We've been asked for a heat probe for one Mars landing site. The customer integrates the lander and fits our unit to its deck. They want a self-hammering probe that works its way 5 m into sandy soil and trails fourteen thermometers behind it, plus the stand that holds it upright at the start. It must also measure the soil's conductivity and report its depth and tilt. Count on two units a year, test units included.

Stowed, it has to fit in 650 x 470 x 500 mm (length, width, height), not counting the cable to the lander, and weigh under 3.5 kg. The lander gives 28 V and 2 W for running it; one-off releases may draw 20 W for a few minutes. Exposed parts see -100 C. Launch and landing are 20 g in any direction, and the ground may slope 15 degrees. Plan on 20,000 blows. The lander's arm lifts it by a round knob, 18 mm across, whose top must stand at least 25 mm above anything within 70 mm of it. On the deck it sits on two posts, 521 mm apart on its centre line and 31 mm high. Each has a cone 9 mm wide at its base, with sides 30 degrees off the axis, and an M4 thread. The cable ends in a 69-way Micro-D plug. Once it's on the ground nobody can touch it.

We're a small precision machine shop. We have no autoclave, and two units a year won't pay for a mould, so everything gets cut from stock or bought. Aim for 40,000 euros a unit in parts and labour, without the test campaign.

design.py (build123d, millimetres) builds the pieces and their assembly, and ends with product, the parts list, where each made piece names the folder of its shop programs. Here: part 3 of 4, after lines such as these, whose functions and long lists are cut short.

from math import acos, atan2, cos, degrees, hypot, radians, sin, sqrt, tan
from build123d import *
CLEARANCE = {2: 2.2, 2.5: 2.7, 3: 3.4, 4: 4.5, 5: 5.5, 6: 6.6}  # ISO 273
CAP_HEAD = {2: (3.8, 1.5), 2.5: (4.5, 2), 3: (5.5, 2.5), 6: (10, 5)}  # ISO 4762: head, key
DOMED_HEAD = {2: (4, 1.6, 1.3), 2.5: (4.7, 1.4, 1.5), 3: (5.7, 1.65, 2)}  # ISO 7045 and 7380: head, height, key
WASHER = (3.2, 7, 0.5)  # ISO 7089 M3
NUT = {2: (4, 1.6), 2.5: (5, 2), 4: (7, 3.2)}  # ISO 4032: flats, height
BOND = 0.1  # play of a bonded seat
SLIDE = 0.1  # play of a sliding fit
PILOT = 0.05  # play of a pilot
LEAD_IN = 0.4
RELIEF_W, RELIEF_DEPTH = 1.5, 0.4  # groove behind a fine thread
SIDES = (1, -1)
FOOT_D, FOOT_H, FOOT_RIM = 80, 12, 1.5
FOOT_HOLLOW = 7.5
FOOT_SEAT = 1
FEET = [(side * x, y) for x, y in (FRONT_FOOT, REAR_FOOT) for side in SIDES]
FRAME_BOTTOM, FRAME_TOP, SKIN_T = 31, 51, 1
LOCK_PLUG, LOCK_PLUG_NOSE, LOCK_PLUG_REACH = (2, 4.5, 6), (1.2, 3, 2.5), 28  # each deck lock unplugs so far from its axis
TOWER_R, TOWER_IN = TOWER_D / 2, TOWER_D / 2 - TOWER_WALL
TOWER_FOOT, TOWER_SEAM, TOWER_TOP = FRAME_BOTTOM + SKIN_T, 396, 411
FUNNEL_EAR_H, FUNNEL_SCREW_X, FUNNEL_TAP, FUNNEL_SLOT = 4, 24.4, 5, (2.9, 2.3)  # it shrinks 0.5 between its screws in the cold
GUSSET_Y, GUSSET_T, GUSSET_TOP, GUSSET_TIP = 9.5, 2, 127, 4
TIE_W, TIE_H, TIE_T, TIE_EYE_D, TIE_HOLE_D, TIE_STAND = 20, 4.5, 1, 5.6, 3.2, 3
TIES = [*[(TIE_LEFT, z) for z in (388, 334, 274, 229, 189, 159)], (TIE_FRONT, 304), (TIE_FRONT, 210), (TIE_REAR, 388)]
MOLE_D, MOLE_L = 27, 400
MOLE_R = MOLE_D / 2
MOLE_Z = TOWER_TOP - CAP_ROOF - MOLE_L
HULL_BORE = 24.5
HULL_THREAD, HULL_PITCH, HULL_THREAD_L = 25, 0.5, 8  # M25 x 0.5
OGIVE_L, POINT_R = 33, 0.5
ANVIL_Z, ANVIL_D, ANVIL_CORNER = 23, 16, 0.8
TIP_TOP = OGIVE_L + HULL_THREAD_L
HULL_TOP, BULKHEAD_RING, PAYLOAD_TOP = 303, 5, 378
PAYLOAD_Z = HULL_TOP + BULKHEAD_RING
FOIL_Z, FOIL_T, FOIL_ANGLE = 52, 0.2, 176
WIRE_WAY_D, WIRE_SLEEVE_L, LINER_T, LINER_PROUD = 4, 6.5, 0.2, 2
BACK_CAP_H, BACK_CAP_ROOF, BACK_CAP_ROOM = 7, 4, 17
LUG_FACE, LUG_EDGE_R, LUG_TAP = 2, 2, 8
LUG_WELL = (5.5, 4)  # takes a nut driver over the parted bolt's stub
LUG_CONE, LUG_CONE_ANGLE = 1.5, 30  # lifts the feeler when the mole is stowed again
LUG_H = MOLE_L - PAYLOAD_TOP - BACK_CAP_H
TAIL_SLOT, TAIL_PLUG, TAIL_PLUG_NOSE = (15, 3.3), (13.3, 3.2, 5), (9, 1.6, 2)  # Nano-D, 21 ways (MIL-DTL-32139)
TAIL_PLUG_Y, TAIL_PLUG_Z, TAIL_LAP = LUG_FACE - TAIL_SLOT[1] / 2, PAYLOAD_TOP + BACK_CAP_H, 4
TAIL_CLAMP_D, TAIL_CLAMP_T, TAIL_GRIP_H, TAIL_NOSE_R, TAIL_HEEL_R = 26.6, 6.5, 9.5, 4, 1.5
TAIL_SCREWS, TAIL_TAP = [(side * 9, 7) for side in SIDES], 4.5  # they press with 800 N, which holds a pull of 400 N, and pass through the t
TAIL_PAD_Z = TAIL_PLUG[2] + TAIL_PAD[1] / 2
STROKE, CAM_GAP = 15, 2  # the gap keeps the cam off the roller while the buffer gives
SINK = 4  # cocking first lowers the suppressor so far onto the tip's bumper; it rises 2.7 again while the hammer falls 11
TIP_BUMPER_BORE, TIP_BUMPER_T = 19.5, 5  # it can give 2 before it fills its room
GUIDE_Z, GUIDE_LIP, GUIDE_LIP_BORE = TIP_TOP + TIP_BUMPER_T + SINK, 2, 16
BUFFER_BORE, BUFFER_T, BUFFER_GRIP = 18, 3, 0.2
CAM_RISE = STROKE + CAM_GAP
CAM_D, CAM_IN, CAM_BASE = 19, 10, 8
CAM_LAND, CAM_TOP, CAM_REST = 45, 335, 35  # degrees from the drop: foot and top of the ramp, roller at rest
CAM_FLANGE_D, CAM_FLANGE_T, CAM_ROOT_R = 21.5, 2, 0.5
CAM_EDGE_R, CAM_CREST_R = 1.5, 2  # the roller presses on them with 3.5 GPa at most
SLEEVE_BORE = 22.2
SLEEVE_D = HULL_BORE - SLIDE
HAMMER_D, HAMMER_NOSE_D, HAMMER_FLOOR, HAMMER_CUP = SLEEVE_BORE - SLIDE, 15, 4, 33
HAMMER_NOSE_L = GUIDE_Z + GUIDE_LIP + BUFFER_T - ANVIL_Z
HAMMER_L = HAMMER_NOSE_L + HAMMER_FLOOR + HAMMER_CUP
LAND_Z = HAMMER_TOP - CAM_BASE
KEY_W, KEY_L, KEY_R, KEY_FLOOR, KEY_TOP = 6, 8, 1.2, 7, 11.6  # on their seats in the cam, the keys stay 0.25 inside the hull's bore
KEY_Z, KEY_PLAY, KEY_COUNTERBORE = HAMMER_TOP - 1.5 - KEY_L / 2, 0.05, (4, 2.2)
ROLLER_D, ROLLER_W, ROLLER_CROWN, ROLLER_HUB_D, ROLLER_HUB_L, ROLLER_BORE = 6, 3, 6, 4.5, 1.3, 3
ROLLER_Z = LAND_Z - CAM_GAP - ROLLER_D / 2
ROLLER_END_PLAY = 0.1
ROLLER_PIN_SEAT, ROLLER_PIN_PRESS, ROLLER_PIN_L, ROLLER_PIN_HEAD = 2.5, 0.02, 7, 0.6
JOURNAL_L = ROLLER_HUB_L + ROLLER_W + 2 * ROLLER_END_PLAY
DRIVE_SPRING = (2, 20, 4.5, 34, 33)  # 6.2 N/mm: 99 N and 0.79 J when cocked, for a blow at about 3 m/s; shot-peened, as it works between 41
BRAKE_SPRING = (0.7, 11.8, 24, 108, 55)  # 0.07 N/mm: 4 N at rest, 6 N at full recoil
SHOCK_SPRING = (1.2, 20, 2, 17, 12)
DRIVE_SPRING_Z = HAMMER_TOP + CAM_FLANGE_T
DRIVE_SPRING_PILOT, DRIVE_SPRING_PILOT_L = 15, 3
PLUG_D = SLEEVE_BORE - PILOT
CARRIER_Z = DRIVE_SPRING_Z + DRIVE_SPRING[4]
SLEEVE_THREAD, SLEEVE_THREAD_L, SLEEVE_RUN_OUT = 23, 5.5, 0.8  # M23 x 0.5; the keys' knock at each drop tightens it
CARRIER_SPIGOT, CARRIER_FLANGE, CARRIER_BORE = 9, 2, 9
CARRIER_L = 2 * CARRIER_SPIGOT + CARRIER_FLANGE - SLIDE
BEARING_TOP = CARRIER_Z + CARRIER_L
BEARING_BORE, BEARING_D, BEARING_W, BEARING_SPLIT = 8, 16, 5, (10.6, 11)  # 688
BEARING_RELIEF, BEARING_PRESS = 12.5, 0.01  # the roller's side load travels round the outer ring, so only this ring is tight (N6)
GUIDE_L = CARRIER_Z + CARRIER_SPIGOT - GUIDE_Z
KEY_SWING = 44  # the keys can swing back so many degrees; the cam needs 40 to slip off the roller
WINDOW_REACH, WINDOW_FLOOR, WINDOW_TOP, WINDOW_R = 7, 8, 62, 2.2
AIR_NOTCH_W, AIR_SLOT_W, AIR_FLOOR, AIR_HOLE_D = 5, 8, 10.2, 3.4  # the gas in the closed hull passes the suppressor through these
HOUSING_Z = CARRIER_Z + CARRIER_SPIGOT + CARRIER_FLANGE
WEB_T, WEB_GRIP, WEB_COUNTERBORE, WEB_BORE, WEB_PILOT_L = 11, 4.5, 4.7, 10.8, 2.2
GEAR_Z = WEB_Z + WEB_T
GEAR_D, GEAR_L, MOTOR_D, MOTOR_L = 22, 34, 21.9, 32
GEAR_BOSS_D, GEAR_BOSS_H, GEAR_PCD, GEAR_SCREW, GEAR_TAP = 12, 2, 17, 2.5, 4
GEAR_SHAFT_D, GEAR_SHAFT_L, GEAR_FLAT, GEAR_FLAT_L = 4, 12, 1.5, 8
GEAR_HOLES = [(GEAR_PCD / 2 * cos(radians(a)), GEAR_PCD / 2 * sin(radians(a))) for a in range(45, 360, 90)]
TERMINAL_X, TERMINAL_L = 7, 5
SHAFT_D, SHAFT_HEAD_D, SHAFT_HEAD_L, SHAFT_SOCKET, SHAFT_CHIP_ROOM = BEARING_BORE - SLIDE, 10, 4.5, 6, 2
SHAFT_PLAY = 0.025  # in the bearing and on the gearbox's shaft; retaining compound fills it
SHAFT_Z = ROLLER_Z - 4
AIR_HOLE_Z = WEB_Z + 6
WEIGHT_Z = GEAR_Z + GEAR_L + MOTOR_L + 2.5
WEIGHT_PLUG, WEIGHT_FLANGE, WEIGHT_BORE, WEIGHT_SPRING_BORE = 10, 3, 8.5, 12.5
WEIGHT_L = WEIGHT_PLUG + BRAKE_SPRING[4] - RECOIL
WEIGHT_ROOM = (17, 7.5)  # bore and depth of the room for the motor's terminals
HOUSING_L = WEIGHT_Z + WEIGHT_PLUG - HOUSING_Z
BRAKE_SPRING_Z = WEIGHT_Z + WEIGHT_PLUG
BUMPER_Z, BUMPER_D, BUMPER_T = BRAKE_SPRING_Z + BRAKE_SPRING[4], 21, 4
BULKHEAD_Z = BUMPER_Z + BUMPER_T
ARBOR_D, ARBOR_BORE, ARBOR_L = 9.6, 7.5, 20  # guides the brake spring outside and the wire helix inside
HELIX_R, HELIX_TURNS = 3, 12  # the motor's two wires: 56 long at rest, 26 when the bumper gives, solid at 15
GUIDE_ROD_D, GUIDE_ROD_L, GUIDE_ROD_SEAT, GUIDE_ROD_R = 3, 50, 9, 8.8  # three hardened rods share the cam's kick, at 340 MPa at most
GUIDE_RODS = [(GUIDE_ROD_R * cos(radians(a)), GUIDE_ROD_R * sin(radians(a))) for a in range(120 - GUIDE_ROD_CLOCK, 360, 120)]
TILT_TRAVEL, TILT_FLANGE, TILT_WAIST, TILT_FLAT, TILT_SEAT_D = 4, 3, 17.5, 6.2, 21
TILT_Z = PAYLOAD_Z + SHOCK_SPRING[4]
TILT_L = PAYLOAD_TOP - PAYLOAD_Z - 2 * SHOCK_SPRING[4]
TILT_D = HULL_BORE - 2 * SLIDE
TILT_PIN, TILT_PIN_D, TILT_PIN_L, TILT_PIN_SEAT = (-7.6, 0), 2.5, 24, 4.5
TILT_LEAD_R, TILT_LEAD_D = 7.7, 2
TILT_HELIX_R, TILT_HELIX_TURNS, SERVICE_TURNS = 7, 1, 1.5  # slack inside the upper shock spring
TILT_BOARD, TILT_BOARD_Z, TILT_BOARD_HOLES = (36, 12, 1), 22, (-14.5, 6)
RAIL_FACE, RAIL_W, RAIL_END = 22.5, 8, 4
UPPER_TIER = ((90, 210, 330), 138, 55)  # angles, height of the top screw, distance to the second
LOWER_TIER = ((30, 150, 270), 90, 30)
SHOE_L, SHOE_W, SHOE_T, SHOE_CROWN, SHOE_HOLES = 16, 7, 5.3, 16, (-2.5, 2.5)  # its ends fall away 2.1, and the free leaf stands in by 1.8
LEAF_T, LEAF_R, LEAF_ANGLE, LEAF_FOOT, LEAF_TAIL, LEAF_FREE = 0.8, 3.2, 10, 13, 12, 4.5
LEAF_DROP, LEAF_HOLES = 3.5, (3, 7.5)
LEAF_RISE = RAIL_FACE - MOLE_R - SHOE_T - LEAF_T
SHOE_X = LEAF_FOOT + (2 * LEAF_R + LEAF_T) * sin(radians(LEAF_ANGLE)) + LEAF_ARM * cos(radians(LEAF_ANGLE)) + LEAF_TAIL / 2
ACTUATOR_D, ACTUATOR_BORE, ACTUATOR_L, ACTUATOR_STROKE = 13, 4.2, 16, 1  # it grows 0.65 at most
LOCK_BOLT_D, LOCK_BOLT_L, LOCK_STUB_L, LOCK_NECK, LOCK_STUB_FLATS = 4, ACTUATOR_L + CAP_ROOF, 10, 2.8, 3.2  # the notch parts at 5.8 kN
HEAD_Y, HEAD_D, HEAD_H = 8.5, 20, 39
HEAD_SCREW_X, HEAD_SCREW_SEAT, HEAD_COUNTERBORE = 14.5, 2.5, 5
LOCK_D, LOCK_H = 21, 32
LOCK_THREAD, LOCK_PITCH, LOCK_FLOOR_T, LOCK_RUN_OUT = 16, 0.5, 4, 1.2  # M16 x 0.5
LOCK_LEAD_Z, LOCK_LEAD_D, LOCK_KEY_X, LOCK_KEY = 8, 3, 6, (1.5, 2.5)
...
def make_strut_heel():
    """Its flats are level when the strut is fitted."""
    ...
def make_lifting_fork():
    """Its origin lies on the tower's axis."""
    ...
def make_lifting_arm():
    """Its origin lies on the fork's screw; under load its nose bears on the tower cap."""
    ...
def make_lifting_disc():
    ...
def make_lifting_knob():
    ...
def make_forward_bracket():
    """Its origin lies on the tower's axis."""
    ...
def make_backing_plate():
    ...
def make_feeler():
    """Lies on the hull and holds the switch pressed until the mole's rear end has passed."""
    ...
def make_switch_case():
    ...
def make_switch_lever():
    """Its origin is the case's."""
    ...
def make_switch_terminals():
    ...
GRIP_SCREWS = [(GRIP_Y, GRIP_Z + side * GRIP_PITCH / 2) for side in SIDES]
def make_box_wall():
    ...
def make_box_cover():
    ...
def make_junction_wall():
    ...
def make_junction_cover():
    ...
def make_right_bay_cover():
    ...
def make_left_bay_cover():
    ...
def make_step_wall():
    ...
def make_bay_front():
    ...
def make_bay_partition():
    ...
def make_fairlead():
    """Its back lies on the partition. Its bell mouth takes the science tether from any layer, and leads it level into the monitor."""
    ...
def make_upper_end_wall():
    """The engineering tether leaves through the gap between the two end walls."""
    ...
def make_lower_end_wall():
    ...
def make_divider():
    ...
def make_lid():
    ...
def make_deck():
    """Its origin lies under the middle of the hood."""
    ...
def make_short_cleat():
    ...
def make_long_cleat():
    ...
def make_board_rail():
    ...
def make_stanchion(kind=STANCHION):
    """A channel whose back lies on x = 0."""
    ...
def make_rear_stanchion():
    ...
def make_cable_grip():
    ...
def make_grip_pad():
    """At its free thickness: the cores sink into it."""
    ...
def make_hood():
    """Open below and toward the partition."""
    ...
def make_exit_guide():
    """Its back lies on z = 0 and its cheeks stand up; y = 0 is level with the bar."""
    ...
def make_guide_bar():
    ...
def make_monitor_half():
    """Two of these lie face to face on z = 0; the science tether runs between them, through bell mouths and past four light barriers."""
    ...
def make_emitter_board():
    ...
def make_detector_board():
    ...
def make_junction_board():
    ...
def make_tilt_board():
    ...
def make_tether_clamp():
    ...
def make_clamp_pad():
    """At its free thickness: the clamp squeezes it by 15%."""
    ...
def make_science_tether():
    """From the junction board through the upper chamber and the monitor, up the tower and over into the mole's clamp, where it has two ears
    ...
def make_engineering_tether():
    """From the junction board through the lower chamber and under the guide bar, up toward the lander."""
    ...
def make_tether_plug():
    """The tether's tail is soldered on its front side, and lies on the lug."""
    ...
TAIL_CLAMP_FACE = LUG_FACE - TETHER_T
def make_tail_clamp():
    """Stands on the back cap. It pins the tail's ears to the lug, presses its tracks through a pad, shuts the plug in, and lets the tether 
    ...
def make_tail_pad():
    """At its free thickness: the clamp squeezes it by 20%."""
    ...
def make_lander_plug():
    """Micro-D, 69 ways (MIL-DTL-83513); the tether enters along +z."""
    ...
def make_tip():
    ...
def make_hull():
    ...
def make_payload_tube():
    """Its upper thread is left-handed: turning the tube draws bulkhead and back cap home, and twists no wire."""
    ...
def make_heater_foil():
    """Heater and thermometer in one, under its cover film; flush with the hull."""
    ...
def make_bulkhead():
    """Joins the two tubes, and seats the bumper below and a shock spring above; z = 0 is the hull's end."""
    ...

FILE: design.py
def make_bumper():
    """Catches the suppressor's rise at launch and landing: 1.5 J give about 3 kN, which press the mole on the tower cap. The brake spring holds it on its seat."""
    with BuildPart() as bumper:
        with BuildSketch():
            Circle(BUMPER_D / 2)
            Circle((ARBOR_D - BUFFER_GRIP) / 2, mode=Mode.SUBTRACT)
            for rod in GUIDE_RODS:
                SlotCenterPoint(Vector(rod) * 1.5, rod, GUIDE_ROD_D + 4 * SLIDE, mode=Mode.SUBTRACT)
        extrude(amount=BUMPER_T)
    return bumper.part


def make_tip_bumper():
    """Catches the suppressor's fall at launch and landing: its 1.1 J give 1.3 kN, under a quarter of what parts the lock bolt. It grips the hull's bore."""
    with BuildPart() as bumper:
        Cylinder((HULL_BORE + BUFFER_GRIP) / 2, TIP_BUMPER_T, align=STANDING)
        Hole(TIP_BUMPER_BORE / 2)
    return bumper.part


def make_liner(bore, length):
    """Keeps the motor's wires off the metal."""
    with BuildPart() as liner:
        Cylinder((bore - BOND) / 2, length, align=STANDING)
        Hole((bore - BOND) / 2 - LINER_T)
    return liner.part


def make_back_cap():
    """z = 0 is the payload tube's end. The mole's socket is potted in the slot, and the tether's tail is clamped to the lug."""
    room, top = BACK_CAP_H - BACK_CAP_ROOF, BACK_CAP_H + LUG_H
    with BuildPart() as cap:
        revolve(half_section([
            (0, room), (BACK_CAP_ROOM / 2, room), (BACK_CAP_ROOM / 2, 0), (TILT_SEAT_D / 2, 0), (TILT_SEAT_D / 2, -HULL_THREAD_L), *reversed(male_thread(0, -HULL_THREAD_L)),
            (MOLE_R, 0), (MOLE_R, BACK_CAP_H), (0, BACK_CAP_H)]), Axis.Z)
        with BuildSketch(Plane.YZ) as side:
            with Locations((LUG_FACE, BACK_CAP_H)):
                Rectangle(MOLE_R, LUG_H, align=(Align.MIN, Align.MIN))
            fillet(nearest(side.vertices(), [(LUG_FACE, top)]), LUG_EDGE_R)
        extrude(amount=MOLE_R, both=True)
        Cylinder(MOLE_R, 2 * top, mode=Mode.INTERSECT)
        revolve(half_section([(MOLE_R, top - LUG_CONE / tan(radians(LUG_CONE_ANGLE))), (MOLE_R, top), (MOLE_R - LUG_CONE, top)]), Axis.Z, mode=Mode.SUBTRACT)
        with BuildSketch():
            with Locations((0, TAIL_PLUG_Y)):
                SlotOverall(*TAIL_SLOT)
        extrude(amount=BACK_CAP_H, mode=Mode.SUBTRACT)
        with Locations((0, HEAD_Y, top)):
            hole(*LUG_WELL)
            tapped_hole(LOCK_BOLT_D, LUG_WELL[1] + LUG_TAP)
        with Locations(*[facing((x, LUG_FACE, BACK_CAP_H + z), REAR) for x, z in TAIL_SCREWS]):
            tapped_hole(2, TAIL_TAP)
    return cap.part


def make_tilt_carrier():
    top = TILT_L - TILT_FLANGE
    with BuildPart() as carrier:
        revolve(half_section([
            (WIRE_WAY_D / 2, 0), (TILT_D / 2 - LEAD_IN, 0), (TILT_D / 2, LEAD_IN), (TILT_D / 2, TILT_FLANGE), (TILT_WAIST / 2, TILT_FLANGE), (TILT_WAIST / 2, top),
            (TILT_D / 2, top), (TILT_D / 2, TILT_L - LEAD_IN), (TILT_D / 2 - LEAD_IN, TILT_L), (WIRE_WAY_D / 2, TILT_L)]), Axis.Z)
        with Locations((0, 0, TILT_FLANGE)):
            with PolarLocations(TILT_FLAT, 3, 0, 270):
                Box(MOLE_R, MOLE_D, top - TILT_FLANGE, align=(Align.MIN, Align.CENTER, Align.MIN), mode=Mode.SUBTRACT)
        with Locations(*[facing(polar(TILT_FLAT, angle, TILT_BOARD_Z + x), polar(1, angle)) for angle in (0, 90) for x in TILT_BOARD_HOLES]):
            hole(2, TILT_FLAT - 1)  # M2, through to the bore
        with Locations((*TILT_PIN, TILT_FLANGE)):
            hole(TILT_PIN_D + SLIDE, TILT_FLANGE)
        with Locations(*[polar(TILT_LEAD_R, angle, TILT_L) for angle in (0, 90)]):
            hole(TILT_LEAD_D, TILT_FLANGE)
    return carrier.part


def coil_spring(sizes):
    wire, outer, _, _, fitted = sizes
    with BuildPart() as spring:
        Cylinder(outer / 2, fitted, align=STANDING)
        Hole(outer / 2 - wire)
    return spring.part


def make_drive_spring():
    return coil_spring(DRIVE_SPRING)


def make_brake_spring():
    return coil_spring(BRAKE_SPRING)


def make_feeler_spring():
    return coil_spring(FEELER_SPRING)


def make_shock_spring():
    return coil_spring(SHOCK_SPRING)


# ================================================================ mole: hammer and drive
HAMMER_ROOT_R = 1.2


def make_hammer():
    floor = HAMMER_NOSE_L + HAMMER_FLOOR
    with BuildPart() as hammer:
        with BuildSketch(Plane.XZ) as half:
            add(outline([
                (0, 0), (HAMMER_NOSE_D / 2 - 1, 0), (HAMMER_NOSE_D / 2, 1), (HAMMER_NOSE_D / 2, HAMMER_NOSE_L), (HAMMER_D / 2 - LEAD_IN, HAMMER_NOSE_L), (HAMMER_D / 2, HAMMER_NOSE_L + LEAD_IN),
                (HAMMER_D / 2, HAMMER_L), (CAM_D / 2 + LEAD_IN, HAMMER_L), (CAM_D / 2, HAMMER_L - LEAD_IN), (CAM_D / 2, floor), (0, floor)]))
            fillet(nearest(half.vertices(), [(HAMMER_NOSE_D / 2, HAMMER_NOSE_L), (CAM_D / 2, floor)]), HAMMER_ROOT_R)
        revolve(axis=Axis.Z)
        key_seats(KEY_Z - ANVIL_Z, KEY_FLOOR)
    return hammer.part


def make_hammer_key():
    """Locks the hammer to the cam, and takes the cam's torque on a flat flank; z = 0 is its seat."""
    height = KEY_TOP - KEY_FLOOR
    with BuildPart() as key:
        with BuildSketch():
            RectangleRounded(KEY_L - PILOT, KEY_W - PILOT, KEY_R)
        extrude(amount=height)
        with Locations((0, 0, height)):
            hole(CLEARANCE[2], height)
            hole(*KEY_COUNTERBORE)
    return key.part


CAM_KEY_ANGLE = CAM_REST + 90

def make_cam():
    """Stands with its ramp up, the low land on z = 0 and the drop along +x; it is fitted upside down."""
    r, flange = (CAM_D - PILOT) / 2, -CAM_BASE - CAM_FLANGE_T
    end = flange - DRIVE_SPRING_PILOT_L
    cutter = [(CAM_IN / 2 - 1, 0), (r + 1, 0), (r + 1, CAM_RISE + 1), (CAM_IN / 2 - 1, CAM_RISE + 1)]
    with BuildPart() as cam:
        with BuildSketch(Plane.XZ) as half:
            add(outline([
                (BEARING_BORE / 2, end), (DRIVE_SPRING_PILOT / 2 - LEAD_IN, end), (DRIVE_SPRING_PILOT / 2, end + LEAD_IN), (DRIVE_SPRING_PILOT / 2, flange), (CAM_FLANGE_D / 2, flange),
                (CAM_FLANGE_D / 2, -CAM_BASE), (r, -CAM_BASE), (r, CAM_RISE), (CAM_IN / 2, CAM_RISE), (CAM_IN / 2, -1), (BEARING_BORE / 2, -1)]))
            fillet(nearest(half.vertices(), [(DRIVE_SPRING_PILOT / 2, flange), (CAM_IN / 2, -1)]), CAM_ROOT_R)
        revolve(axis=Axis.Z)
        with BuildSketch(Plane.YZ) as drop:
            RectangleRounded(ROLLER_D / 2, 2 * CAM_RISE, CAM_ROOT_R, align=(Align.MIN, Align.MIN))
        extrude(drop.sketch, r + 1, mode=Mode.SUBTRACT)
        revolve(outline(cutter, plane=Plane.XZ.rotated((0, 0, CAM_LAND - CAM_REST))), Axis.Z, CAM_REST, mode=Mode.SUBTRACT)
        with BuildLine() as ramp:
            add(Edge.make_helix(CAM_RISE * 360 / (CAM_TOP - CAM_LAND), CAM_RISE, r).rotate(Axis.Z, CAM_LAND))
        sweep(outline(cutter, plane=Plane.XZ.rotated((0, 0, CAM_LAND))), ramp.line, is_frenet=True, mode=Mode.SUBTRACT)
        fillet(cam.edges().sort_by_distance(polar((CAM_IN / 2 + r) / 2, CAM_TOP, CAM_RISE))[0], CAM_CREST_R)
        with BuildSketch(Plane.YZ) as edge:
            with Locations((-CAM_EDGE_R, CAM_RISE - CAM_EDGE_R)):
                Rectangle(2 * CAM_EDGE_R, 2 * CAM_EDGE_R, align=(Align.MIN, Align.MIN))
                Circle(CAM_EDGE_R, mode=Mode.SUBTRACT)
        extrude(edge.sketch, r + 1, mode=Mode.SUBTRACT)
        key_seats(LAND_Z - KEY_Z, KEY_FLOOR, CAM_KEY_ANGLE)
        with Locations(facing((0, 0, LAND_Z - KEY_Z), polar(1, CAM_KEY_ANGLE))):
            Hole(2 / 2, r)  # M2
    return cam.part


def make_roller():
    """Its bore and its pin carry an MoS2 dry film: cocking takes 0.45 N m."""
    rim = ROLLER_D / 2 - ROLLER_CROWN + sqrt(ROLLER_CROWN**2 - (ROLLER_W / 2) ** 2)
    end = ROLLER_HUB_L + ROLLER_W
    with BuildPart() as roller:
        with BuildSketch(Plane.XZ):
            with BuildLine():
                Polyline((rim, end), (ROLLER_BORE / 2, end), (ROLLER_BORE / 2, 0), (ROLLER_HUB_D / 2, 0), (ROLLER_HUB_D / 2, ROLLER_HUB_L - LEAD_IN), (rim, ROLLER_HUB_L))
                ThreePointArc((rim, ROLLER_HUB_L), (ROLLER_D / 2, ROLLER_HUB_L + ROLLER_W / 2), (rim, end))
            make_face()
        revolve(axis=Axis.Z)
    return roller.part


def make_roller_pin():
    seat, journal = (ROLLER_PIN_SEAT + ROLLER_PIN_PRESS) / 2, (ROLLER_BORE - PILOT) / 2
    with BuildPart() as pin:
        revolve(half_section([
            (0, -ROLLER_PIN_L), (seat - 0.3, -ROLLER_PIN_L), (seat, 0.5 - ROLLER_PIN_L), (seat, 0), (journal, 0), (journal, JOURNAL_L),
            (ROLLER_HUB_D / 2, JOURNAL_L), (ROLLER_HUB_D / 2, JOURNAL_L + ROLLER_PIN_HEAD), (0, JOURNAL_L + ROLLER_PIN_HEAD)]), Axis.Z)
    return pin.part


def shaft_socket():
    """The section of the gearbox's flatted shaft, with its play."""
    with BuildSketch() as socket:
        Circle((GEAR_SHAFT_D + SHAFT_PLAY) / 2)
        with Locations((GEAR_FLAT + SHAFT_PLAY / 2, 0)):
            Rectangle(GEAR_SHAFT_D, GEAR_SHAFT_D, align=(Align.MIN, Align.CENTER), mode=Mode.SUBTRACT)
    return socket.sketch


def make_drive_shaft():
    """Hangs by its head in the ball bearing, so the spring's pull bypasses the gearbox; the flat of its socket carries the torque."""
    head, seat = BEARING_TOP - SHAFT_Z, (BEARING_BORE - SHAFT_PLAY) / 2
    top = head + SHAFT_HEAD_L
    with BuildPart() as shaft:
        revolve(half_section([
            (0, 0), (SHAFT_D / 2 - LEAD_IN, 0), (SHAFT_D / 2, LEAD_IN), (SHAFT_D / 2, head - BEARING_W - 1), (seat, head - BEARING_W - 0.5), (seat, head),
            (SHAFT_HEAD_D / 2, head), (SHAFT_HEAD_D / 2, top - LEAD_IN), (SHAFT_HEAD_D / 2 - LEAD_IN, top), (0, top)]), Axis.Z)
        extrude(Plane.XY.offset(top) * shaft_socket(), SHAFT_SOCKET, dir=DOWN, mode=Mode.SUBTRACT)
        with Locations((0, 0, top)):
            hole(2 * GEAR_FLAT, SHAFT_SOCKET + SHAFT_CHIP_ROOM)
        with Locations(facing((0, 0, ROLLER_Z - SHAFT_Z), RIGHT)):
            Hole(ROLLER_PIN_SEAT / 2)
    return shaft.part


WINDOW_FLANK = KEY_W / 2 + KEY_PLAY
WINDOW_W, WINDOW_X = WINDOW_FLANK + WINDOW_REACH, (WINDOW_FLANK - WINDOW_REACH) / 2


def make_hammer_guide():
    """The suppressor's lower sleeve. A key lies flat on either flank of its window, and the lip carries the hammer along in the recoil."""
    with BuildPart() as guide:
        revolve(half_section([
            (GUIDE_LIP_BORE / 2, 0), (SLEEVE_D / 2 - 0.3, 0), (SLEEVE_D / 2, 0.3), (SLEEVE_D / 2, GUIDE_L), *sleeve_socket(GUIDE_L, -1),
            (SLEEVE_BORE / 2, GUIDE_LIP), (GUIDE_LIP_BORE / 2, GUIDE_LIP)]), Axis.Z)
        for side in SIDES:
            for swing, flank in zip((0, KEY_SWING), SIDES):
                with BuildSketch(Plane.XZ.rotated((0, 0, swing)).offset(-side * WINDOW_FLOOR)):
                    with Locations((side * flank * WINDOW_X, (GUIDE_LIP + WINDOW_TOP) / 2)):
                        RectangleRounded(WINDOW_W, WINDOW_TOP - GUIDE_LIP, WINDOW_R)
                extrude(amount=-side * MOLE_R, mode=Mode.SUBTRACT)
            with Locations((side * WINDOW_X, side * (AIR_FLOOR + MOLE_R / 2), 0)):
                Box(AIR_NOTCH_W, MOLE_R, GUIDE_LIP, align=STANDING, mode=Mode.SUBTRACT)
    return guide.part


def make_buffer():
    """Gives 1.2 under 250 N when the rising suppressor picks up the hammer."""
    with BuildPart() as buffer:
        Cylinder((SLEEVE_BORE + BUFFER_GRIP) / 2, BUFFER_T, align=STANDING)
        Hole(BUFFER_BORE / 2)
    return buffer.part


def make_bearing_carrier():
    flange, seat, bore = CARRIER_SPIGOT + CARRIER_FLANGE, CARRIER_L - BEARING_W, (BEARING_D - BEARING_PRESS) / 2
    with BuildPart() as carrier:
        revolve(half_section([
            (CARRIER_BORE / 2, -DRIVE_SPRING_PILOT_L), (DRIVE_SPRING_PILOT / 2 - LEAD_IN, -DRIVE_SPRING_PILOT_L), (DRIVE_SPRING_PILOT / 2, LEAD_IN - DRIVE_SPRING_PILOT_L),
            (DRIVE_SPRING_PILOT / 2, 0), *reversed(sleeve_spigot(CARRIER_SPIGOT, -CARRIER_SPIGOT)), (SLEEVE_D / 2 - SLIDE, CARRIER_SPIGOT), (SLEEVE_D / 2 - SLIDE, flange),
            *sleeve_spigot(flange, CARRIER_L - flange), (bore + LEAD_IN, CARRIER_L), (bore, CARRIER_L - LEAD_IN),
            (bore, seat), (BEARING_RELIEF / 2, seat), (BEARING_RELIEF / 2, seat - 1), (CARRIER_BORE / 2, seat - 1)]), Axis.Z)
    return carrier.part


AIR_SLOT = (AIR_HOLE_Z - HOUSING_Z - AIR_SLOT_W / 2, WEIGHT_Z - HOUSING_Z)  # its two ends


def make_motor_housing():
    web, r, pilot = CARRIER_SPIGOT + WEB_T, SLEEVE_BORE / 2, (GEAR_BOSS_D + SLIDE) / 2
    with BuildPart() as housing:
        revolve(half_section([
            (SLEEVE_D / 2, 0), (SLEEVE_D / 2, HOUSING_L), *sleeve_socket(HOUSING_L, -1), (r, web), (pilot, web), (pilot, web - WEB_PILOT_L), (WEB_BORE / 2, web - WEB_PILOT_L),
            (WEB_BORE / 2, CARRIER_SPIGOT), (r, CARRIER_SPIGOT), *reversed(sleeve_socket(0, 1))]), Axis.Z)
        with Locations(*[facing((x, y, CARRIER_SPIGOT), DOWN) for x, y in GEAR_HOLES]):
            hole(CLEARANCE[GEAR_SCREW], WEB_T)
            hole(WEB_COUNTERBORE, WEB_T - WEB_GRIP)
        with Locations(facing((SLEEVE_D / 2, 0, AIR_HOLE_Z - HOUSING_Z), RIGHT)):
            hole(AIR_HOLE_D, SLEEVE_D / 2)
        with BuildSketch(Plane.YZ.offset(AIR_FLOOR)):
            with Locations((0, sum(AIR_SLOT) / 2)):
                RectangleRounded(AIR_SLOT_W, AIR_SLOT[1] - AIR_SLOT[0], WINDOW_R)
        extrude(amount=MOLE_R, mode=Mode.SUBTRACT)
    return housing.part


def make_end_weight():
    """Its thread ends at any angle, so its rod holes are drilled at assembly, clocked from the motor's terminals, which lie along x."""
    flange = WEIGHT_PLUG + WEIGHT_FLANGE
    with BuildPart() as weight:
        revolve(half_section([
            (WEIGHT_BORE / 2, 0), *reversed(sleeve_spigot(WEIGHT_PLUG, -WEIGHT_PLUG)), (SLEEVE_D / 2 - SLIDE, WEIGHT_PLUG), (SLEEVE_D / 2 - SLIDE, flange),
            (PLUG_D / 2, flange), (PLUG_D / 2, WEIGHT_L - LEAD_IN), (PLUG_D / 2 - LEAD_IN, WEIGHT_L), (WEIGHT_BORE / 2, WEIGHT_L)]), Axis.Z)
        with Locations((0, 0, WEIGHT_L)):
            hole(WEIGHT_SPRING_BORE, WEIGHT_L - WEIGHT_PLUG)
        with Locations(facing((0, 0, 0), DOWN)):
            hole(*WEIGHT_ROOM)
        with Locations(*GUIDE_RODS):
            Hole((GUIDE_ROD_D + 2 * SLIDE) / 2)
    return weight.part


def make_gearbox():
    """Its front face lies on z = 0 and looks down."""
    with BuildPart() as box:
        Cylinder(GEAR_D / 2, GEAR_L, align=STANDING)
        chamfer(box.edges().filter_by(GeomType.CIRCLE), 0.4)
        Cylinder(GEAR_BOSS_D / 2, GEAR_BOSS_H, align=HANGING)
        with Locations(*[facing((x, y, 0), DOWN) for x, y in GEAR_HOLES]):
            hole(GEAR_SCREW, GEAR_TAP)
        Hole(GEAR_SHAFT_D / 2 + 0.05, GEAR_TAP)
    return box.part


def make_motor():
    with BuildPart() as motor:
        Cylinder(MOTOR_D / 2, MOTOR_L, align=STANDING)
        fillet(motor.edges().group_by(Axis.Z)[-1], 0.6)
        with Locations((0, 0, MOTOR_L)):
            Cylinder(3.5, 1.5, align=STANDING)  # rear bearing
            with GridLocations(2 * TERMINAL_X, 0, 2, 1):
                Box(0.5, 2, TERMINAL_L, align=STANDING)
    return motor.part


def make_gearbox_shaft():
    with BuildPart() as shaft:
        with Locations((0, 0, GEAR_TAP)):
            Cylinder(GEAR_SHAFT_D / 2, GEAR_SHAFT_L + GEAR_TAP, align=HANGING)
        chamfer(shaft.edges().group_by(Axis.Z)[0], 0.4)
        with Locations((GEAR_FLAT + 1, 0, -GEAR_SHAFT_L)):
            Box(2, GEAR_SHAFT_D, GEAR_FLAT_L, align=STANDING, mode=Mode.SUBTRACT)
    return shaft.part


# ================================================================ standard parts
def key_socket(flats, top, depth):
    with BuildSketch(Plane.XY.offset(top)) as key:
        RegularPolygon(flats / 2, 6, major_radius=False)
    extrude(key.sketch, -depth, mode=Mode.SUBTRACT)


def make_cap_screw(d, length):
    head, key = CAP_HEAD[d]
    with BuildPart() as screw:
        Cylinder(head / 2, d, align=STANDING)
        chamfer(screw.edges().group_by(Axis.Z)[-1], d / 10)
        Cylinder(d / 2, length, align=HANGING)
        key_socket(key, d, 0.55 * d)
    return screw.part


def make_domed_screw(d, length):
    head, height, key = DOMED_HEAD[d]
    with BuildPart() as screw:
        Cylinder(head / 2, height, align=STANDING)
        fillet(screw.edges().group_by(Axis.Z)[-1], 0.75 * height)
        Cylinder(d / 2, length, align=HANGING)
        key_socket(key, height, 0.6 * height)
    return screw.part


def make_countersunk_screw(d, length):
    head = 1.12 * d
    with BuildPart() as screw:
        revolve(half_section([(0, -length), (d / 2, -length), (d / 2, d / 2 - head), (head, 0), (0, 0)]), Axis.Z)
        key_socket(0.625 * d, 0, 0.45 * d)
    return screw.part


def make_washer():
    bore, outside, thickness = WASHER
    with BuildPart() as washer:
        Cylinder(outside / 2, thickness, align=STANDING)
        Hole(bore / 2)
    return washer.part


def make_nut(d):
    flats, height = NUT[d]
    with BuildPart() as nut:
        with BuildSketch():
            RegularPolygon(flats / 2, 6, major_radius=False)
            Circle(d / 2, mode=Mode.SUBTRACT)
        extrude(amount=height)
    return nut.part


def make_dowel(d, length):
    with BuildPart() as dowel:
        Cylinder(d / 2, length, align=STANDING)
        chamfer(dowel.edges().filter_by(GeomType.CIRCLE), d / 10)
    return dowel.part


def make_bearing_ring(inner, outer):
    with BuildPart() as ring:
        Cylinder(outer / 2, BEARING_W, align=STANDING)
        Hole(inner / 2)
        chamfer(ring.edges().filter_by(GeomType.CIRCLE), 0.2)
    return ring.part


# ================================================================ places
def in_mole(z, x=0.0, y=0.0):
    return (x, y, MOLE_Z + z)


def at_side(x, rear):
    """A side panel whose left face lies at x."""
    return Plane((x, rear, FRAME_TOP), x_dir=FRONT, z_dir=RIGHT).location


def across(x, front, z=FRAME_TOP):
    """A cross panel that begins at x and whose front face lies at front."""
    return Plane((x, front, z), x_dir=RIGHT, z_dir=REAR).location


def on_leaf(angle, top):
    return Plane(polar(RAIL_FACE, angle, top - LEAF_DROP), x_dir=DOWN, z_dir=polar(-1, angle)).location


def on_tilt_board(angle):
    return Plane(polar(TILT_FLAT, angle, MOLE_Z + TILT_Z + TILT_BOARD_Z), x_dir=UP, z_dir=polar(1, angle)).location


def on_key_seat(side):
    return Plane(in_mole(KEY_Z, y=side * KEY_FLOOR), x_dir=UP, z_dir=(0, side, 0)).location


def route(body, corners, radius):
    """Points and directions of a cable that runs from corner to corner with round bends."""
    points = [Vector(p) for p in corners]
    ways = [(b - a).normalized() for a, b in zip(points, points[1:])]
    through = [(points[0], ways[0])]
    for corner, before, after in zip(points[1:], ways, ways[1:]):
        back = radius * tan(radians(before.get_angle(after)) / 2)
        through += [(corner - before * back, before), (corner + after * back, after)]
    through.append((points[-1], ways[-1]))
    return [[body, [round(v, 2) for v in point], [round(v, 3) for v in way]] for point, way in through]


def twin_lead(d, finish, corners, radius, own=((), ()), flat=()):
    """Two cores side by side on the structure; each may begin with corners of its own. Between the flat corners one lies right above the other."""
    steps = [Vector(0, -d, d / 2) if p in flat else Vector(d / 2, 0, d / 2) for p in corners]
    return [{"d": d, "finish": finish, "through": route("structure", [*first, *[Vector(p) + step * side for p, step in zip(corners, steps)]], radius)}
            for side, first in zip(SIDES, own)]


def coil(body, radius, start, low, high, turns):
    """Points and directions of a wire helix in the mole."""
    steps, climb = round(4 * turns), (high - low) / radians(360 * turns)
    return [[body, polar(radius, start + 90 * k, MOLE_Z + low + (high - low) * k / steps), tuple(Vector(polar(radius, start + 90 * k + 90, climb)).normalized())] for k in range(steps + 1)]


def named(name, first, last=None):
    """Names of copies: 1 to first, or first to last."""
    return [f"{name}-{k}" for k in (range(first, last + 1) if last else range(1, first + 1))]


def put(copies, way=None, travel=30, **more):
    return {"put": [copies] if isinstance(copies, str) else copies, **({"from": way, "travel": travel} if way else {}), **more}


def put_pair(name, first, travel=12, ways=(FRONT, REAR)):
    return [put(f"{name}-{first + k}", way, travel) for k, way in enumerate(ways)]


def made(folder, material, finish, threads=(), **more):
    return {"folder": folder, "material": material, "finish": finish, **({"threads": list(threads)} if threads else {}), **more}


def thread(male, d, pitch, start, end):
    return {"male": male, "d": d, "pitch": pitch, "from": start, "to": end}


def hull_thread(male, start, end):
    return thread(male, HULL_THREAD, HULL_PITCH, (0, 0, start), (0, 0, end))


def sleeve_thread(male, shoulder, way):
    return thread(male, SLEEVE_THREAD, HULL_PITCH, (0, 0, shoulder + way * RELIEF_W * male), (0, 0, shoulder + way * SLEEVE_THREAD_L))


LAMINATE, ACETAL, TITANIUM, STAINLESS = "phenolic laminate", "acetal (POM)", "titanium grade 2", "stainless steel 303"
ALUMINIUM, HARD_ALUMINIUM, SHEET_ALUMINIUM = "aluminium 6061-T6", "aluminium 7075-T6", "aluminium 5052-H32"
TIP_STEEL, HAMMER_STEEL, CAM_STEEL, ROLLER_STEEL = "stainless steel 420", "alloy steel 42CrMo4", "case-hardening steel 16MnCr5", "bearing steel 100Cr6"
SPRING_WIRE, SPRING_STRIP = "spring steel", "stainless spring steel 301"
BUFFER_RUBBER = "silicone"  # a phenyl grade, which stays soft to -100 C: 60 Shore A, and 80 in the two bumpers
CARBON, DARK_PAINT, POLYIMIDE, HARNESS = "#3b3934 plastic", "#33312e paint", "#7d3b24 plastic", "#c9a58a plastic"
GEAR_MOTOR = "planetary gear motor 22 mm, brushed, shock-hardened, 24 V 2 W, 590:1, 16 rpm, 0.5 N m"
SWITCH = "subminiature microswitch with lever, 20 x 10, 5 A, gold-clad contacts for 1 mA at 5 V, solder"
LOCK_BOLT = "notched titanium bolt M4x30 with a low head, a hexagon under its notch, dry film and locking patch, for a shape-memory release actuator"

if __name__ == "__main__":
    foot, foot_post, gusset, tie_mount = make_foot(), make_foot_post(), make_gusset(), make_tie_mount()
    upper_rail, lower_rail, friction_spring, friction_shoe = make_upper_spring_rail(), make_lower_spring_rail(), make_friction_spring(), make_friction_shoe()
    strut_tube, strut_eye, strut_heel = make_strut_tube(), make_strut_eye(), make_strut_heel()
    lock_housing, lock_floor, lock_actuator, lock_bolt = make_lock_housing(), make_lock_floor(), make_lock_actuator(), make_lock_bolt()
    short_cleat, long_cleat, board_rail, step_wall = make_short_cleat(), make_long_cleat(), make_board_rail(), make_step_wall()
    stanchion, rear_stanchion, monitor_half, tether_clamp = make_stanchion(), make_rear_stanchion(), make_monitor_half(), make_tether_clamp()
    heater_foil, tilt_board, shock_spring, hammer_key = make_heater_foil(), make_tilt_board(), make_shock_spring(), make_hammer_key()
    frame_insert, pilot_insert, foot_insert = make_frame_insert(), make_pilot_insert(), make_foot_insert()
    ribbon_guide, clamp_pad, washer, guide_rod = make_ribbon_guide(), make_clamp_pad(), make_washer(), make_dowel(GUIDE_ROD_D, GUIDE_ROD_L)
    lock_plug, lock_socket = make_plug(LOCK_PLUG, LOCK_PLUG_NOSE, 0.3), make_socket(LOCK_PLUG, LOCK_PLUG_NOSE, 0.3)
    m2x4, m2x5, m2x8, m2x10, m2x12 = (make_cap_screw(2, length) for length in (4, 5, 8, 10, 12))
    m2_5x6, m2_5x8, m2_5x16, m2_5x30 = (make_cap_screw(2.5, length) for length in (6, 8, 16, 30))
    m3x10, m3x12, m3x25, m6x10 = *(make_cap_screw(3, length) for length in (10, 12, 25)), make_cap_screw(6, 10)
    pan_m2x5, pan_m2x6, pan_m2x8 = (make_domed_screw(2, length) for length in (5, 6, 8))
    button_m2_5x6, button_m3x6 = make_domed_screw(2.5, 6), make_domed_screw(3, 6)
    flat_m4x10, m2_nut, m2_5_nut = make_countersunk_screw(4, 10), make_nut(2), make_nut(2.5)

    rails = [(angle, top) for angles, top, _ in (UPPER_TIER, LOWER_TIER) for angle in angles]
    climb = Vector(0, cos(radians(STRUT_ANGLE)), sin(radians(STRUT_ANGLE)))
    eyes = [Plane((side * STRUT_X, *STRUT_TOP), x_dir=RIGHT, z_dir=-climb).location for side in SIDES]
    heels = [Plane((side * STRUT_X, *STRUT_FOOT), x_dir=RIGHT, z_dir=climb).location for side in SIDES]
    locks = [Pos(0, y, FRAME_BOTTOM) * Rot(0, 0, angle) for y, angle in DECK_LOCKS]
    lock_plugs = [lock * Plane((LOCK_PLUG_REACH, 0, LOCK_LEAD_Z), x_dir=UP, z_dir=LEFT).location for lock in locks]
    actuators = [Pos(0, HEAD_Y, TOWER_TOP), *[lock * Pos(0, 0, LOCK_FLOOR_T) for lock in locks]]
    halves = [Pos(0, MONITOR_Y, MONITOR_Z) * Rot(0, turn, 0) for turn in (180, 0)]
    monitor_boards = [half * Pos(0, 0, MONITOR_SEAT + MONITOR_BOARD[2]) * Rot(0, 180, 0) for half in halves]
    switch = Plane((-SWITCH_T / 2, SWITCH_Y, SWITCH_Z), x_dir=UP, z_dir=RIGHT).location
    hinge = Pos(*LEVER_HINGE, SWITCH_T / 2)
    guide = across(0, BOX_REAR, BAR_Z)
    rise = Vector(0, -cos(radians(RISE_ANGLE)), sin(radians(RISE_ANGLE)))
    plug = Vector(0, BOX_REAR - GUIDE_REACH - RISE_R * rise.Z, EXIT_Z + RISE_R * (1 + rise.Y)) + rise * RISE_L
    gear = Pos(in_mole(GEAR_Z))
    roller_seat = facing(in_mole(ROLLER_Z, SHAFT_D / 2), RIGHT)
    deck_top = DECK_Z + DECK_T

    assembly = Compound(children=[
        Pos(0, 0, TOWER_FOOT) * make_frame(),  # Frame-1
        Pos(0, 0, FRAME_BOTTOM) * make_frame_skin(),  # Frame skin-1
        *[Pos(x, y, TOWER_FOOT) * frame_insert for x, y in STANCHION_SCREWS],  # Frame insert
        *[Pos(x, y, TOWER_FOOT) * pilot_insert for x, y in PILOT_SCREWS],  # Pilot insert
        *[Pos(x, y, TOWER_FOOT) * foot_insert for x, y in FEET],  # Foot insert
        *[Pos(x, y, 0) * foot for x, y in FEET],  # Foot
        *[Pos(x, y, FOOT_H - FOOT_SEAT) * foot_post for x, y in FEET],  # Foot post
        *[facing((x, y, FOOT_HOLLOW), DOWN) * flat_m4x10 for x, y in FEET],  # Foot screw
        Pos(0, 0, TOWER_FOOT) * make_tower(),  # Tower-1
        Pos(0, 0, ENTRY_GUIDE_TOP) * make_entry_guide(),  # Entry guide-1
        *[Pos(0, 0, TOWER_FOOT) * Rot(0, 0, turn) * ribbon_guide for turn in (0, 180)],  # Ribbon guide
        *[facing(polar(TOWER_R, angle, z), polar(1, angle)) * button_m2_5x6 for angle, z in TETHER_GUIDE_SCREWS],  # Tether guide screw
        Pos(0, 0, LANE_TOP) * make_tether_funnel(),  # Tether funnel-1
        *[Pos(side * FUNNEL_SCREW_X, 0, LANE_TOP + FUNNEL_EAR_H) * pan_m2x8 for side in SIDES],  # Funnel screw
        *[Rot(0, 0, turn) * across(0, end * GUSSET_Y + GUSSET_T / 2) * gusset for turn in (0, 180) for end in SIDES],  # Gusset
        Pos(0, *STRUT_TOP) * make_strut_collar(),  # Strut collar-1
        *[Rot(0, 0, angle) * Pos(TOWER_R, 0, z) * tie_mount for angle, z in TIES],  # Tie mount
        Pos(0, 0, TOWER_SEAM) * make_tower_cap(),  # Tower cap-1
        *[Rot(0, 0, angle) * Pos(0, 0, top) * upper_rail for angle, top in rails[:3]],  # Upper spring rail
        *[Rot(0, 0, angle) * Pos(0, 0, top) * lower_rail for angle, top in rails[3:]],  # Lower spring rail
        *[on_leaf(*rail) * friction_spring for rail in rails],  # Friction spring
        *[on_leaf(*rail) * Pos(x, 0, LEAF_T) * m2x4 for rail in rails for x in LEAF_HOLES],  # Spring screw
        *[on_leaf(*rail) * Pos(SHOE_X, 0, LEAF_RISE + LEAF_T) * friction_shoe for rail in rails],  # Friction shoe
        *[on_leaf(*rail) * facing((SHOE_X + x, 0, LEAF_RISE), DOWN) * pan_m2x5 for rail in rails for x in SHOE_HOLES],  # Shoe screw
        *[facing(polar(TOWER_R, angle, z), polar(1, angle)) * button_m3x6 for angle, z in RAIL_SCREWS],  # Rail screw
        Pos(0, HEAD_Y, TOWER_TOP) * make_lock_head(),  # Lock head-1
        *[Pos(side * HEAD_SCREW_X, HEAD_Y, TOWER_TOP + HEAD_SCREW_SEAT) * m2_5x6 for side in SIDES],  # Head screw
        *[place * lock_actuator for place in actuators],  # Lock actuator
        *[place * Pos(0, 0, ACTUATOR_L) * lock_bolt for place in actuators],  # Lock bolt
        Pos(in_mole(MOLE_L, y=HEAD_Y)) * make_lock_bolt_stub(),  # Lock bolt stub-1
        *[place * lock_housing for place in locks],  # Lock housing
        *[place * lock_floor for place in locks],  # Lock floor
        *[place * facing((LOCK_D / 2 + GROMMET_PROUD, 0, LOCK_LEAD_Z), RIGHT) * make_grommet() for place in locks],  # Grommet
        *[place * lock_plug for place in lock_plugs],  # Lock plug
        *[place * lock_socket for place in lock_plugs],  # Lock socket
        *[Pos(0, y, FRAME_TOP + HOLD_H) * m6x10 for y in (FRONT_LOCK_Y, REAR_LOCK_Y)],  # Lock screw
        Pos(0, 0, FRAME_TOP) * make_front_hold_down(),  # Front hold-down-1
        Pos(0, 0, FRAME_TOP) * make_rear_hold_down(),  # Rear hold-down-1
        *[Pos(x, y, FRAME_TOP + HOLD_FLOOR) * m3x10 for x, y in (*FRONT_HOLD_SCREWS, *REAR_HOLD_SCREWS)],  # Hold-down screw
        *[place * Pos(0, 0, EYE_L) * strut_tube for place in eyes],  # Strut tube
        *[place * strut_eye for place in eyes],  # Strut eye
        *[place * strut_heel for place in heels],  # Strut heel
        *[facing((side * (STRUT_X + EYE_T / 2), *STRUT_TOP), (side, 0, 0)) * washer for side in SIDES],  # Eye washer
        *[facing((side * (STRUT_X + EYE_T / 2 + WASHER[2]), *STRUT_TOP), (side, 0, 0)) * m3x10 for side in SIDES],  # Eye screw
        *[Pos(side * STRUT_X, STRUT_FOOT[0], STRUT_FOOT[1] + HEEL_OVER) * m3x25 for side in SIDES],  # Heel screw
        Pos(0, 0, FORK_Z) * make_lifting_fork(),  # Lifting fork-1
        *[facing((0, -TOWER_R - FORK_GRIP, z), REAR) * m3x12 for z in FORK_SCREWS],  # Fork screw
        Pos(0, *FORK_PIN) * make_lifting_arm(),  # Lifting arm-1
        facing((-FORK_W / 2, *FORK_PIN), LEFT) * make_domed_screw(3, 18),  # Arm screw-1
        Pos(0, KNOB_Y, ARM_TOP) * make_lifting_disc(),  # Lifting disc-1
        Pos(0, KNOB_Y, KNOB_Z) * make_lifting_knob(),  # Lifting knob-1
        facing((0, KNOB_Y, ARM_Z), DOWN) * make_nut(4),  # Knob nut-1
        Pos(0, 0, BRACKET_Z) * make_forward_bracket(),  # Forward bracket-1

        Pos(0, 0, BACKING_Z) * make_backing_plate(),  # Backing plate-1
        *[facing((x, SADDLE_FACE, z), FRONT) * m2_5x16 for x, z in SADDLE_SCREWS],  # Bracket screw
        facing((0, MOLE_R, FEELER_Z), FRONT) * make_feeler(),  # Feeler-1
        facing((0, FEELER_SPRING_Y, FEELER_Z), FRONT) * make_feeler_spring(),  # Feeler spring-1
        switch * make_switch_case(),  # Switch case-1
        switch * hinge * Rot(0, 0, LEVER_SET - LEVER_FREE) * hinge.inverse() * make_switch_lever(),  # Switch lever-1
        switch * make_switch_terminals(),  # Switch terminals-1
        *[facing((-BRACKET_ARM / 2, SWITCH_Y, z), LEFT) * m2x10 for z in SWITCH_SCREWS],  # Switch screw
        *[facing((SWITCH_T / 2, SWITCH_Y, z), RIGHT) * m2_nut for z in SWITCH_SCREWS],  # Switch nut
        at_side(BOX_HALF - PANEL_T, BOX_REAR) * make_box_wall(),  # Box wall-1
        at_side(-BOX_HALF, BOX_REAR) * make_box_cover(),  # Box cover-1
        at_side(WIDE_HALF - PANEL_T, STEP_Y) * make_junction_wall(),  # Junction wall-1
        at_side(-WIDE_HALF, STEP_Y) * make_junction_cover(),  # Junction cover-1
        at_side(WIDE_HALF - PANEL_T, BAY_REAR) * make_right_bay_cover(),  # Right bay cover-1
        at_side(-WIDE_HALF, BAY_REAR) * make_left_bay_cover(),  # Left bay cover-1
        *[across(x, STEP_Y + PANEL_T) * step_wall for x in (BOX_IN / 2, -WIDE_IN / 2)],  # Step wall
        across(-WIDE_IN / 2, BAY_FRONT) * make_bay_front(),  # Bay front-1
        across(-WIDE_IN / 2, BAY_REAR) * make_bay_partition(),  # Bay partition-1
        across(0, BAY_REAR - PANEL_T, MONITOR_Z) * make_fairlead(),  # Fairlead-1
        *[facing((side * FAIRLEAD_SCREW_X, BAY_REAR, MONITOR_Z), FRONT) * pan_m2x6 for side in SIDES],  # Fairlead screw
        across(-BOX_IN / 2, BOX_REAR + PANEL_T, EXIT_Z + TETHER_SLOT[1] / 2) * make_upper_end_wall(),  # Upper end wall-1
        across(-BOX_IN / 2, BOX_REAR + PANEL_T) * make_lower_end_wall(),  # Lower end wall-1
        Pos(-BOX_IN / 2, BOX_REAR + PANEL_T, DIVIDER_Z) * make_divider(),  # Divider-1
        Pos(0, STEP_Y, BOX_TOP - PANEL_T) * make_lid(),  # Lid-1
        Pos(0, HOOD_Y, DECK_Z) * make_deck(),  # Deck-1
        *[Pos(0, y, z) * short_cleat for y, z in BOX_CLEATS],  # Short cleat
        *[Pos(0, y, z) * long_cleat for y, z in (*JUNCTION_CLEATS, *BAY_CLEATS)],  # Long cleat
        *[Pos(0, y, FLOOR_ROW) * board_rail for y in BOARD_RAILS],  # Board rail
        *[Pos(0, y, DECK_Z - CLEAT / 2) * board_rail for y in BAY_POSTS],  # Board rail
        *[Pos(x, y, deck_top) * pan_m2x6 for x, y in DECK_SCREWS],  # Deck screw
        *[facing((-half, y, z), LEFT) * pan_m2x6 for half, places in ((BOX_HALF, BOX_CLEATS), (WIDE_HALF, JUNCTION_CLEATS), (WIDE_HALF, LEFT_BAY_SCREWS)) for y, z in places],  # Cover screw
        *[facing((WIDE_HALF, y, z), RIGHT) * pan_m2x6 for y, z in BAY_SCREWS],  # Cover screw
        *[Pos(side * BOX_HALF, y, FRAME_TOP) * Rot(0, 0, 90 - side * 90) * stanchion for y in STANCHION_YS for side in SIDES],  # Stanchion
        *[Pos(side * BOX_HALF, REAR_STANCHION_Y, FRAME_TOP) * Rot(0, 0, 90 - side * 90) * rear_stanchion for side in SIDES],  # Rear stanchion
        *[Pos(x, y, FRAME_TOP + STANCHION_FOOT) * m3x10 for x, y in STANCHION_SCREWS],  # Stanchion screw
        Plane((-WIDE_HALF, GRIP_Y, GRIP_Z), x_dir=REAR, z_dir=LEFT).location * make_cable_grip(),  # Cable grip-1
        Plane((-WIDE_HALF - GRIP_WAY[1], GRIP_Y, GRIP_Z), x_dir=REAR, z_dir=RIGHT).location * make_grip_pad(),  # Grip pad-1
        *[facing((-WIDE_HALF - GRIP_T, y, z), LEFT) * m2x8 for y, z in GRIP_SCREWS],  # Grip screw
        *[facing((-WIDE_IN / 2, y, z), RIGHT) * m2_nut for y, z in GRIP_SCREWS],  # Grip nut
        Pos(0, HOOD_Y, deck_top) * make_hood(),  # Hood-1
        *[Pos(x, y + HOOD_Y, deck_top + HOOD_FLANGE_T) * pan_m2x6 for x, y in HOOD_SCREWS],  # Hood screw
        *[facing((x, y + HOOD_Y, DECK_Z), DOWN) * m2_nut for x, y in HOOD_SCREWS],  # Hood nut
        guide * make_exit_guide(),  # Exit guide-1
        facing((0, BOX_REAR - GUIDE_REACH, BAR_Z), RIGHT) * make_guide_bar(),  # Guide bar-1
        *[facing((side * (GUIDE_IN / 2 + GUIDE_T), BOX_REAR - GUIDE_REACH, BAR_Z), (side, 0, 0)) * button_m2_5x6 for side in SIDES],  # Bar screw
        *[guide * Pos(x, y, GUIDE_T) * m2_5x6 for x, y in GUIDE_SCREWS],  # Guide screw
        *[guide * facing((x, y, -PANEL_T), DOWN) * m2_5_nut for x, y in GUIDE_SCREWS],  # Guide nut
        *[place * monitor_half for place in halves],  # Monitor half
        monitor_boards[0] * make_emitter_board(),  # Emitter board-1
        monitor_boards[1] * make_detector_board(),  # Detector board-1
        *[half * Pos(x, y, MONITOR_SEAT + MONITOR_BOARD[2]) * m2x4 for half in halves for x, y in MONITOR_BOARD_HOLES],  # Monitor board screw
        *[halves[1] * Pos(x, y, MONITOR_H - MONITOR_COUNTERBORE[1]) * m2_5x30 for x, y in MONITOR_BOLTS],  # Monitor screw
        *[facing((x, y + MONITOR_Y, DECK_Z), DOWN) * m2_5_nut for x, y in MONITOR_BOLTS],  # Monitor nut
        Pos(0, JUNCTION_Y, BOARD_Z) * make_junction_board(),  # Junction board-1
        *[Pos(0, y, BOARD_TOP) * tether_clamp for y in BOARD_RAILS],  # Tether clamp
        *[Pos(0, y, BOARD_TOP + TETHER_T) * clamp_pad for y in BOARD_RAILS],  # Clamp pad
        *[Pos(x, y, BOARD_TOP + CLAMP_T) * m2x12 for x, y in CLAMP_SCREWS],  # Clamp screw
        Location() * make_science_tether(),  # Science tether-1
        Location() * make_engineering_tether(),  # Engineering tether-1
        Plane(plug, x_dir=RIGHT, z_dir=rise).location * make_lander_plug(),  # Lander plug-1
        Pos(in_mole(0)) * make_tip(),  # Tip-1
        Pos(in_mole(OGIVE_L)) * make_hull(),  # Hull-1
        *[Pos(in_mole(FOIL_Z)) * Rot(0, 0, side * 90) * heater_foil for side in SIDES],  # Heater foil
        Pos(in_mole(HULL_TOP)) * make_bulkhead(),  # Bulkhead-1
        Pos(in_mole(BULKHEAD_Z - ARBOR_L - LINER_PROUD)) * make_liner(ARBOR_BORE, ARBOR_L + LINER_PROUD),  # Arbor liner-1
        Pos(in_mole(BULKHEAD_Z)) * make_liner(WIRE_WAY_D, WIRE_SLEEVE_L),  # Wire sleeve-1
        *[Pos(in_mole(BULKHEAD_Z + GUIDE_ROD_SEAT - GUIDE_ROD_L, *rod)) * guide_rod for rod in GUIDE_RODS],  # Guide rod
        Pos(in_mole(PAYLOAD_Z - TILT_PIN_SEAT, *TILT_PIN)) * make_dowel(TILT_PIN_D, TILT_PIN_L),  # Tilt pin-1
        Pos(in_mole(PAYLOAD_Z)) * make_payload_tube(),  # Payload tube-1
        Pos(in_mole(PAYLOAD_TOP)) * make_back_cap(),  # Back cap-1
        Pos(in_mole(TAIL_PLUG_Z, y=TAIL_PLUG_Y)) * make_socket(TAIL_PLUG, TAIL_PLUG_NOSE, 1),  # Tether socket-1
        Pos(in_mole(TAIL_PLUG_Z, y=TAIL_PLUG_Y)) * make_tether_plug(),  # Tether plug-1
        Pos(in_mole(TAIL_PLUG_Z)) * make_tail_clamp(),  # Tail clamp-1
        across(0, TAIL_CLAMP_FACE, MOLE_Z + TAIL_PLUG_Z + TAIL_PAD_Z) * make_tail_pad(),  # Tail pad-1
        *[facing(in_mole(TAIL_PLUG_Z + z, x, TAIL_CLAMP_FACE - TAIL_CLAMP_T), REAR) * m2x10 for x, z in TAIL_SCREWS],  # Tail screw
        *[Pos(in_mole(z)) * shock_spring for z in (PAYLOAD_Z, TILT_Z + TILT_L)],  # Shock spring
        Pos(in_mole(TILT_Z)) * make_tilt_carrier(),  # Tilt carrier-1
        *[on_tilt_board(angle) * tilt_board for angle in (0, 90)],  # Tilt board
        *[on_tilt_board(angle) * Pos(x, 0, TILT_BOARD[2]) * m2x5 for angle in (0, 90) for x in TILT_BOARD_HOLES],  # Tilt board screw
        Pos(in_mole(BRAKE_SPRING_Z)) * make_brake_spring(),  # Brake spring-1
        Pos(in_mole(BUMPER_Z)) * make_bumper(),  # Bumper-1
        Pos(in_mole(TIP_TOP)) * make_tip_bumper(),  # Tip bumper-1
        Pos(in_mole(GUIDE_Z)) * make_hammer_guide(),  # Hammer guide-1
        Pos(in_mole(GUIDE_Z + GUIDE_LIP)) * make_buffer(),  # Buffer-1
        Pos(in_mole(CARRIER_Z)) * make_bearing_carrier(),  # Bearing carrier-1
        Pos(in_mole(HOUSING_Z)) * make_motor_housing(),  # Motor housing-1
        Pos(in_mole(WEIGHT_Z)) * make_end_weight(),  # End weight-1
        gear * make_gearbox(),  # Gearbox-1
        gear * Pos(0, 0, GEAR_L) * make_motor(),  # Motor-1
        gear * make_gearbox_shaft(),  # Gearbox shaft-1
        *[gear * facing((x, y, -WEB_GRIP), DOWN) * m2_5x8 for x, y in GEAR_HOLES],  # Gearbox screw
        Pos(in_mole(BEARING_TOP - BEARING_W)) * make_bearing_ring(BEARING_SPLIT[1], BEARING_D),  # Bearing outer ring-1
        Pos(in_mole(BEARING_TOP - BEARING_W)) * make_bearing_ring(BEARING_BORE, BEARING_SPLIT[0]),  # Bearing inner ring-1
        Pos(in_mole(SHAFT_Z)) * make_drive_shaft(),  # Drive shaft-1
        roller_seat * make_roller_pin(),  # Roller pin-1
        roller_seat * Pos(0, 0, ROLLER_END_PLAY) * make_roller(),  # Roller-1
        Pos(in_mole(DRIVE_SPRING_Z)) * make_drive_spring(),  # Drive spring-1
        Pos(in_mole(LAND_Z)) * Rot(0, 0, CAM_REST) * Rot(180, 0, 0) * make_cam(),  # Cam-1
        Pos(in_mole(ANVIL_Z)) * make_hammer(),  # Hammer-1
        *[on_key_seat(side) * hammer_key for side in SIDES],  # Hammer key
        *[on_key_seat(side) * Pos(0, 0, KEY_TOP - KEY_FLOOR - KEY_COUNTERBORE[1]) * m2x5 for side in SIDES],  # Key screw
    ])

    socket = {name: (x, SOCKET_Y, BOARD_TOP + 4.3) for name, x in SOCKETS.items()}
    above = {name: (x, SOCKET_Y) for name, x in SOCKETS.items()}
    lock_gripped = [(-WIDE_HALF - LOCK_CORE_D / 2, y, GRIP_Z + SWITCH_CORE_D) for y in (-26, -54)]  # the four cores lie in one row under the grip's pad
    switch_gripped = [(-WIDE_HALF - SWITCH_CORE_D / 2, y, GRIP_Z - LOCK_CORE_D) for y in (-23, -53)]
    tie_r, outside, duct_z = TOWER_R + TIE_STAND, -WIDE_HALF - GRIP_WAY[1] / 2, FRAME_BOTTOM + LOCK_LEAD_Z
    plug_y, plug_x, plug_z = MONITOR_Y + MONITOR_PLUG_Y, MONITOR_BOARD[0] / 2 - 1, MONITOR_SEAT - 1.8
    tail, carrier_top = TAIL_PLUG_Z - TAIL_PLUG[2], TILT_Z + TILT_L
    helix = (WEIGHT_Z + 9, WEIGHT_Z + WEIGHT_L, BUMPER_Z)  # its foot, middle and top
    service_loop = (carrier_top + TILT_TRAVEL + 2.5, tail - 3)
    box_screws, junction_screws, left_screws = len(BOX_CLEATS), len(BOX_CLEATS) + len(JUNCTION_CLEATS), len(BOX_CLEATS) + len(JUNCTION_CLEATS) + len(LEFT_BAY_SCREWS)
    inserts = [*named("Frame insert", len(STANCHION_SCREWS)), *named("Pilot insert", len(PILOT_SCREWS)), *named("Foot insert", len(FEET))]
    sleeves = ["Hammer guide-1", "Bearing carrier-1", "Motor housing-1", "End weight-1"]
    casing = ["Tip-1", "Hull-1", "Bulkhead-1", "Payload tube-1", "Back cap-1"]
    lifting, seated, cocked = (round(CAM_LAND - CAM_REST + (CAM_TOP - CAM_LAND) * (lift + CAM_GAP) / CAM_RISE) for lift in (0, SINK, STROKE))  # angles of the drive

    def to_socket(angle, x):
        return [*coil("mole", HELIX_R, angle, *service_loop, SERVICE_TURNS), ["mole", in_mole(tail, x, TAIL_PLUG_Y), UP]]
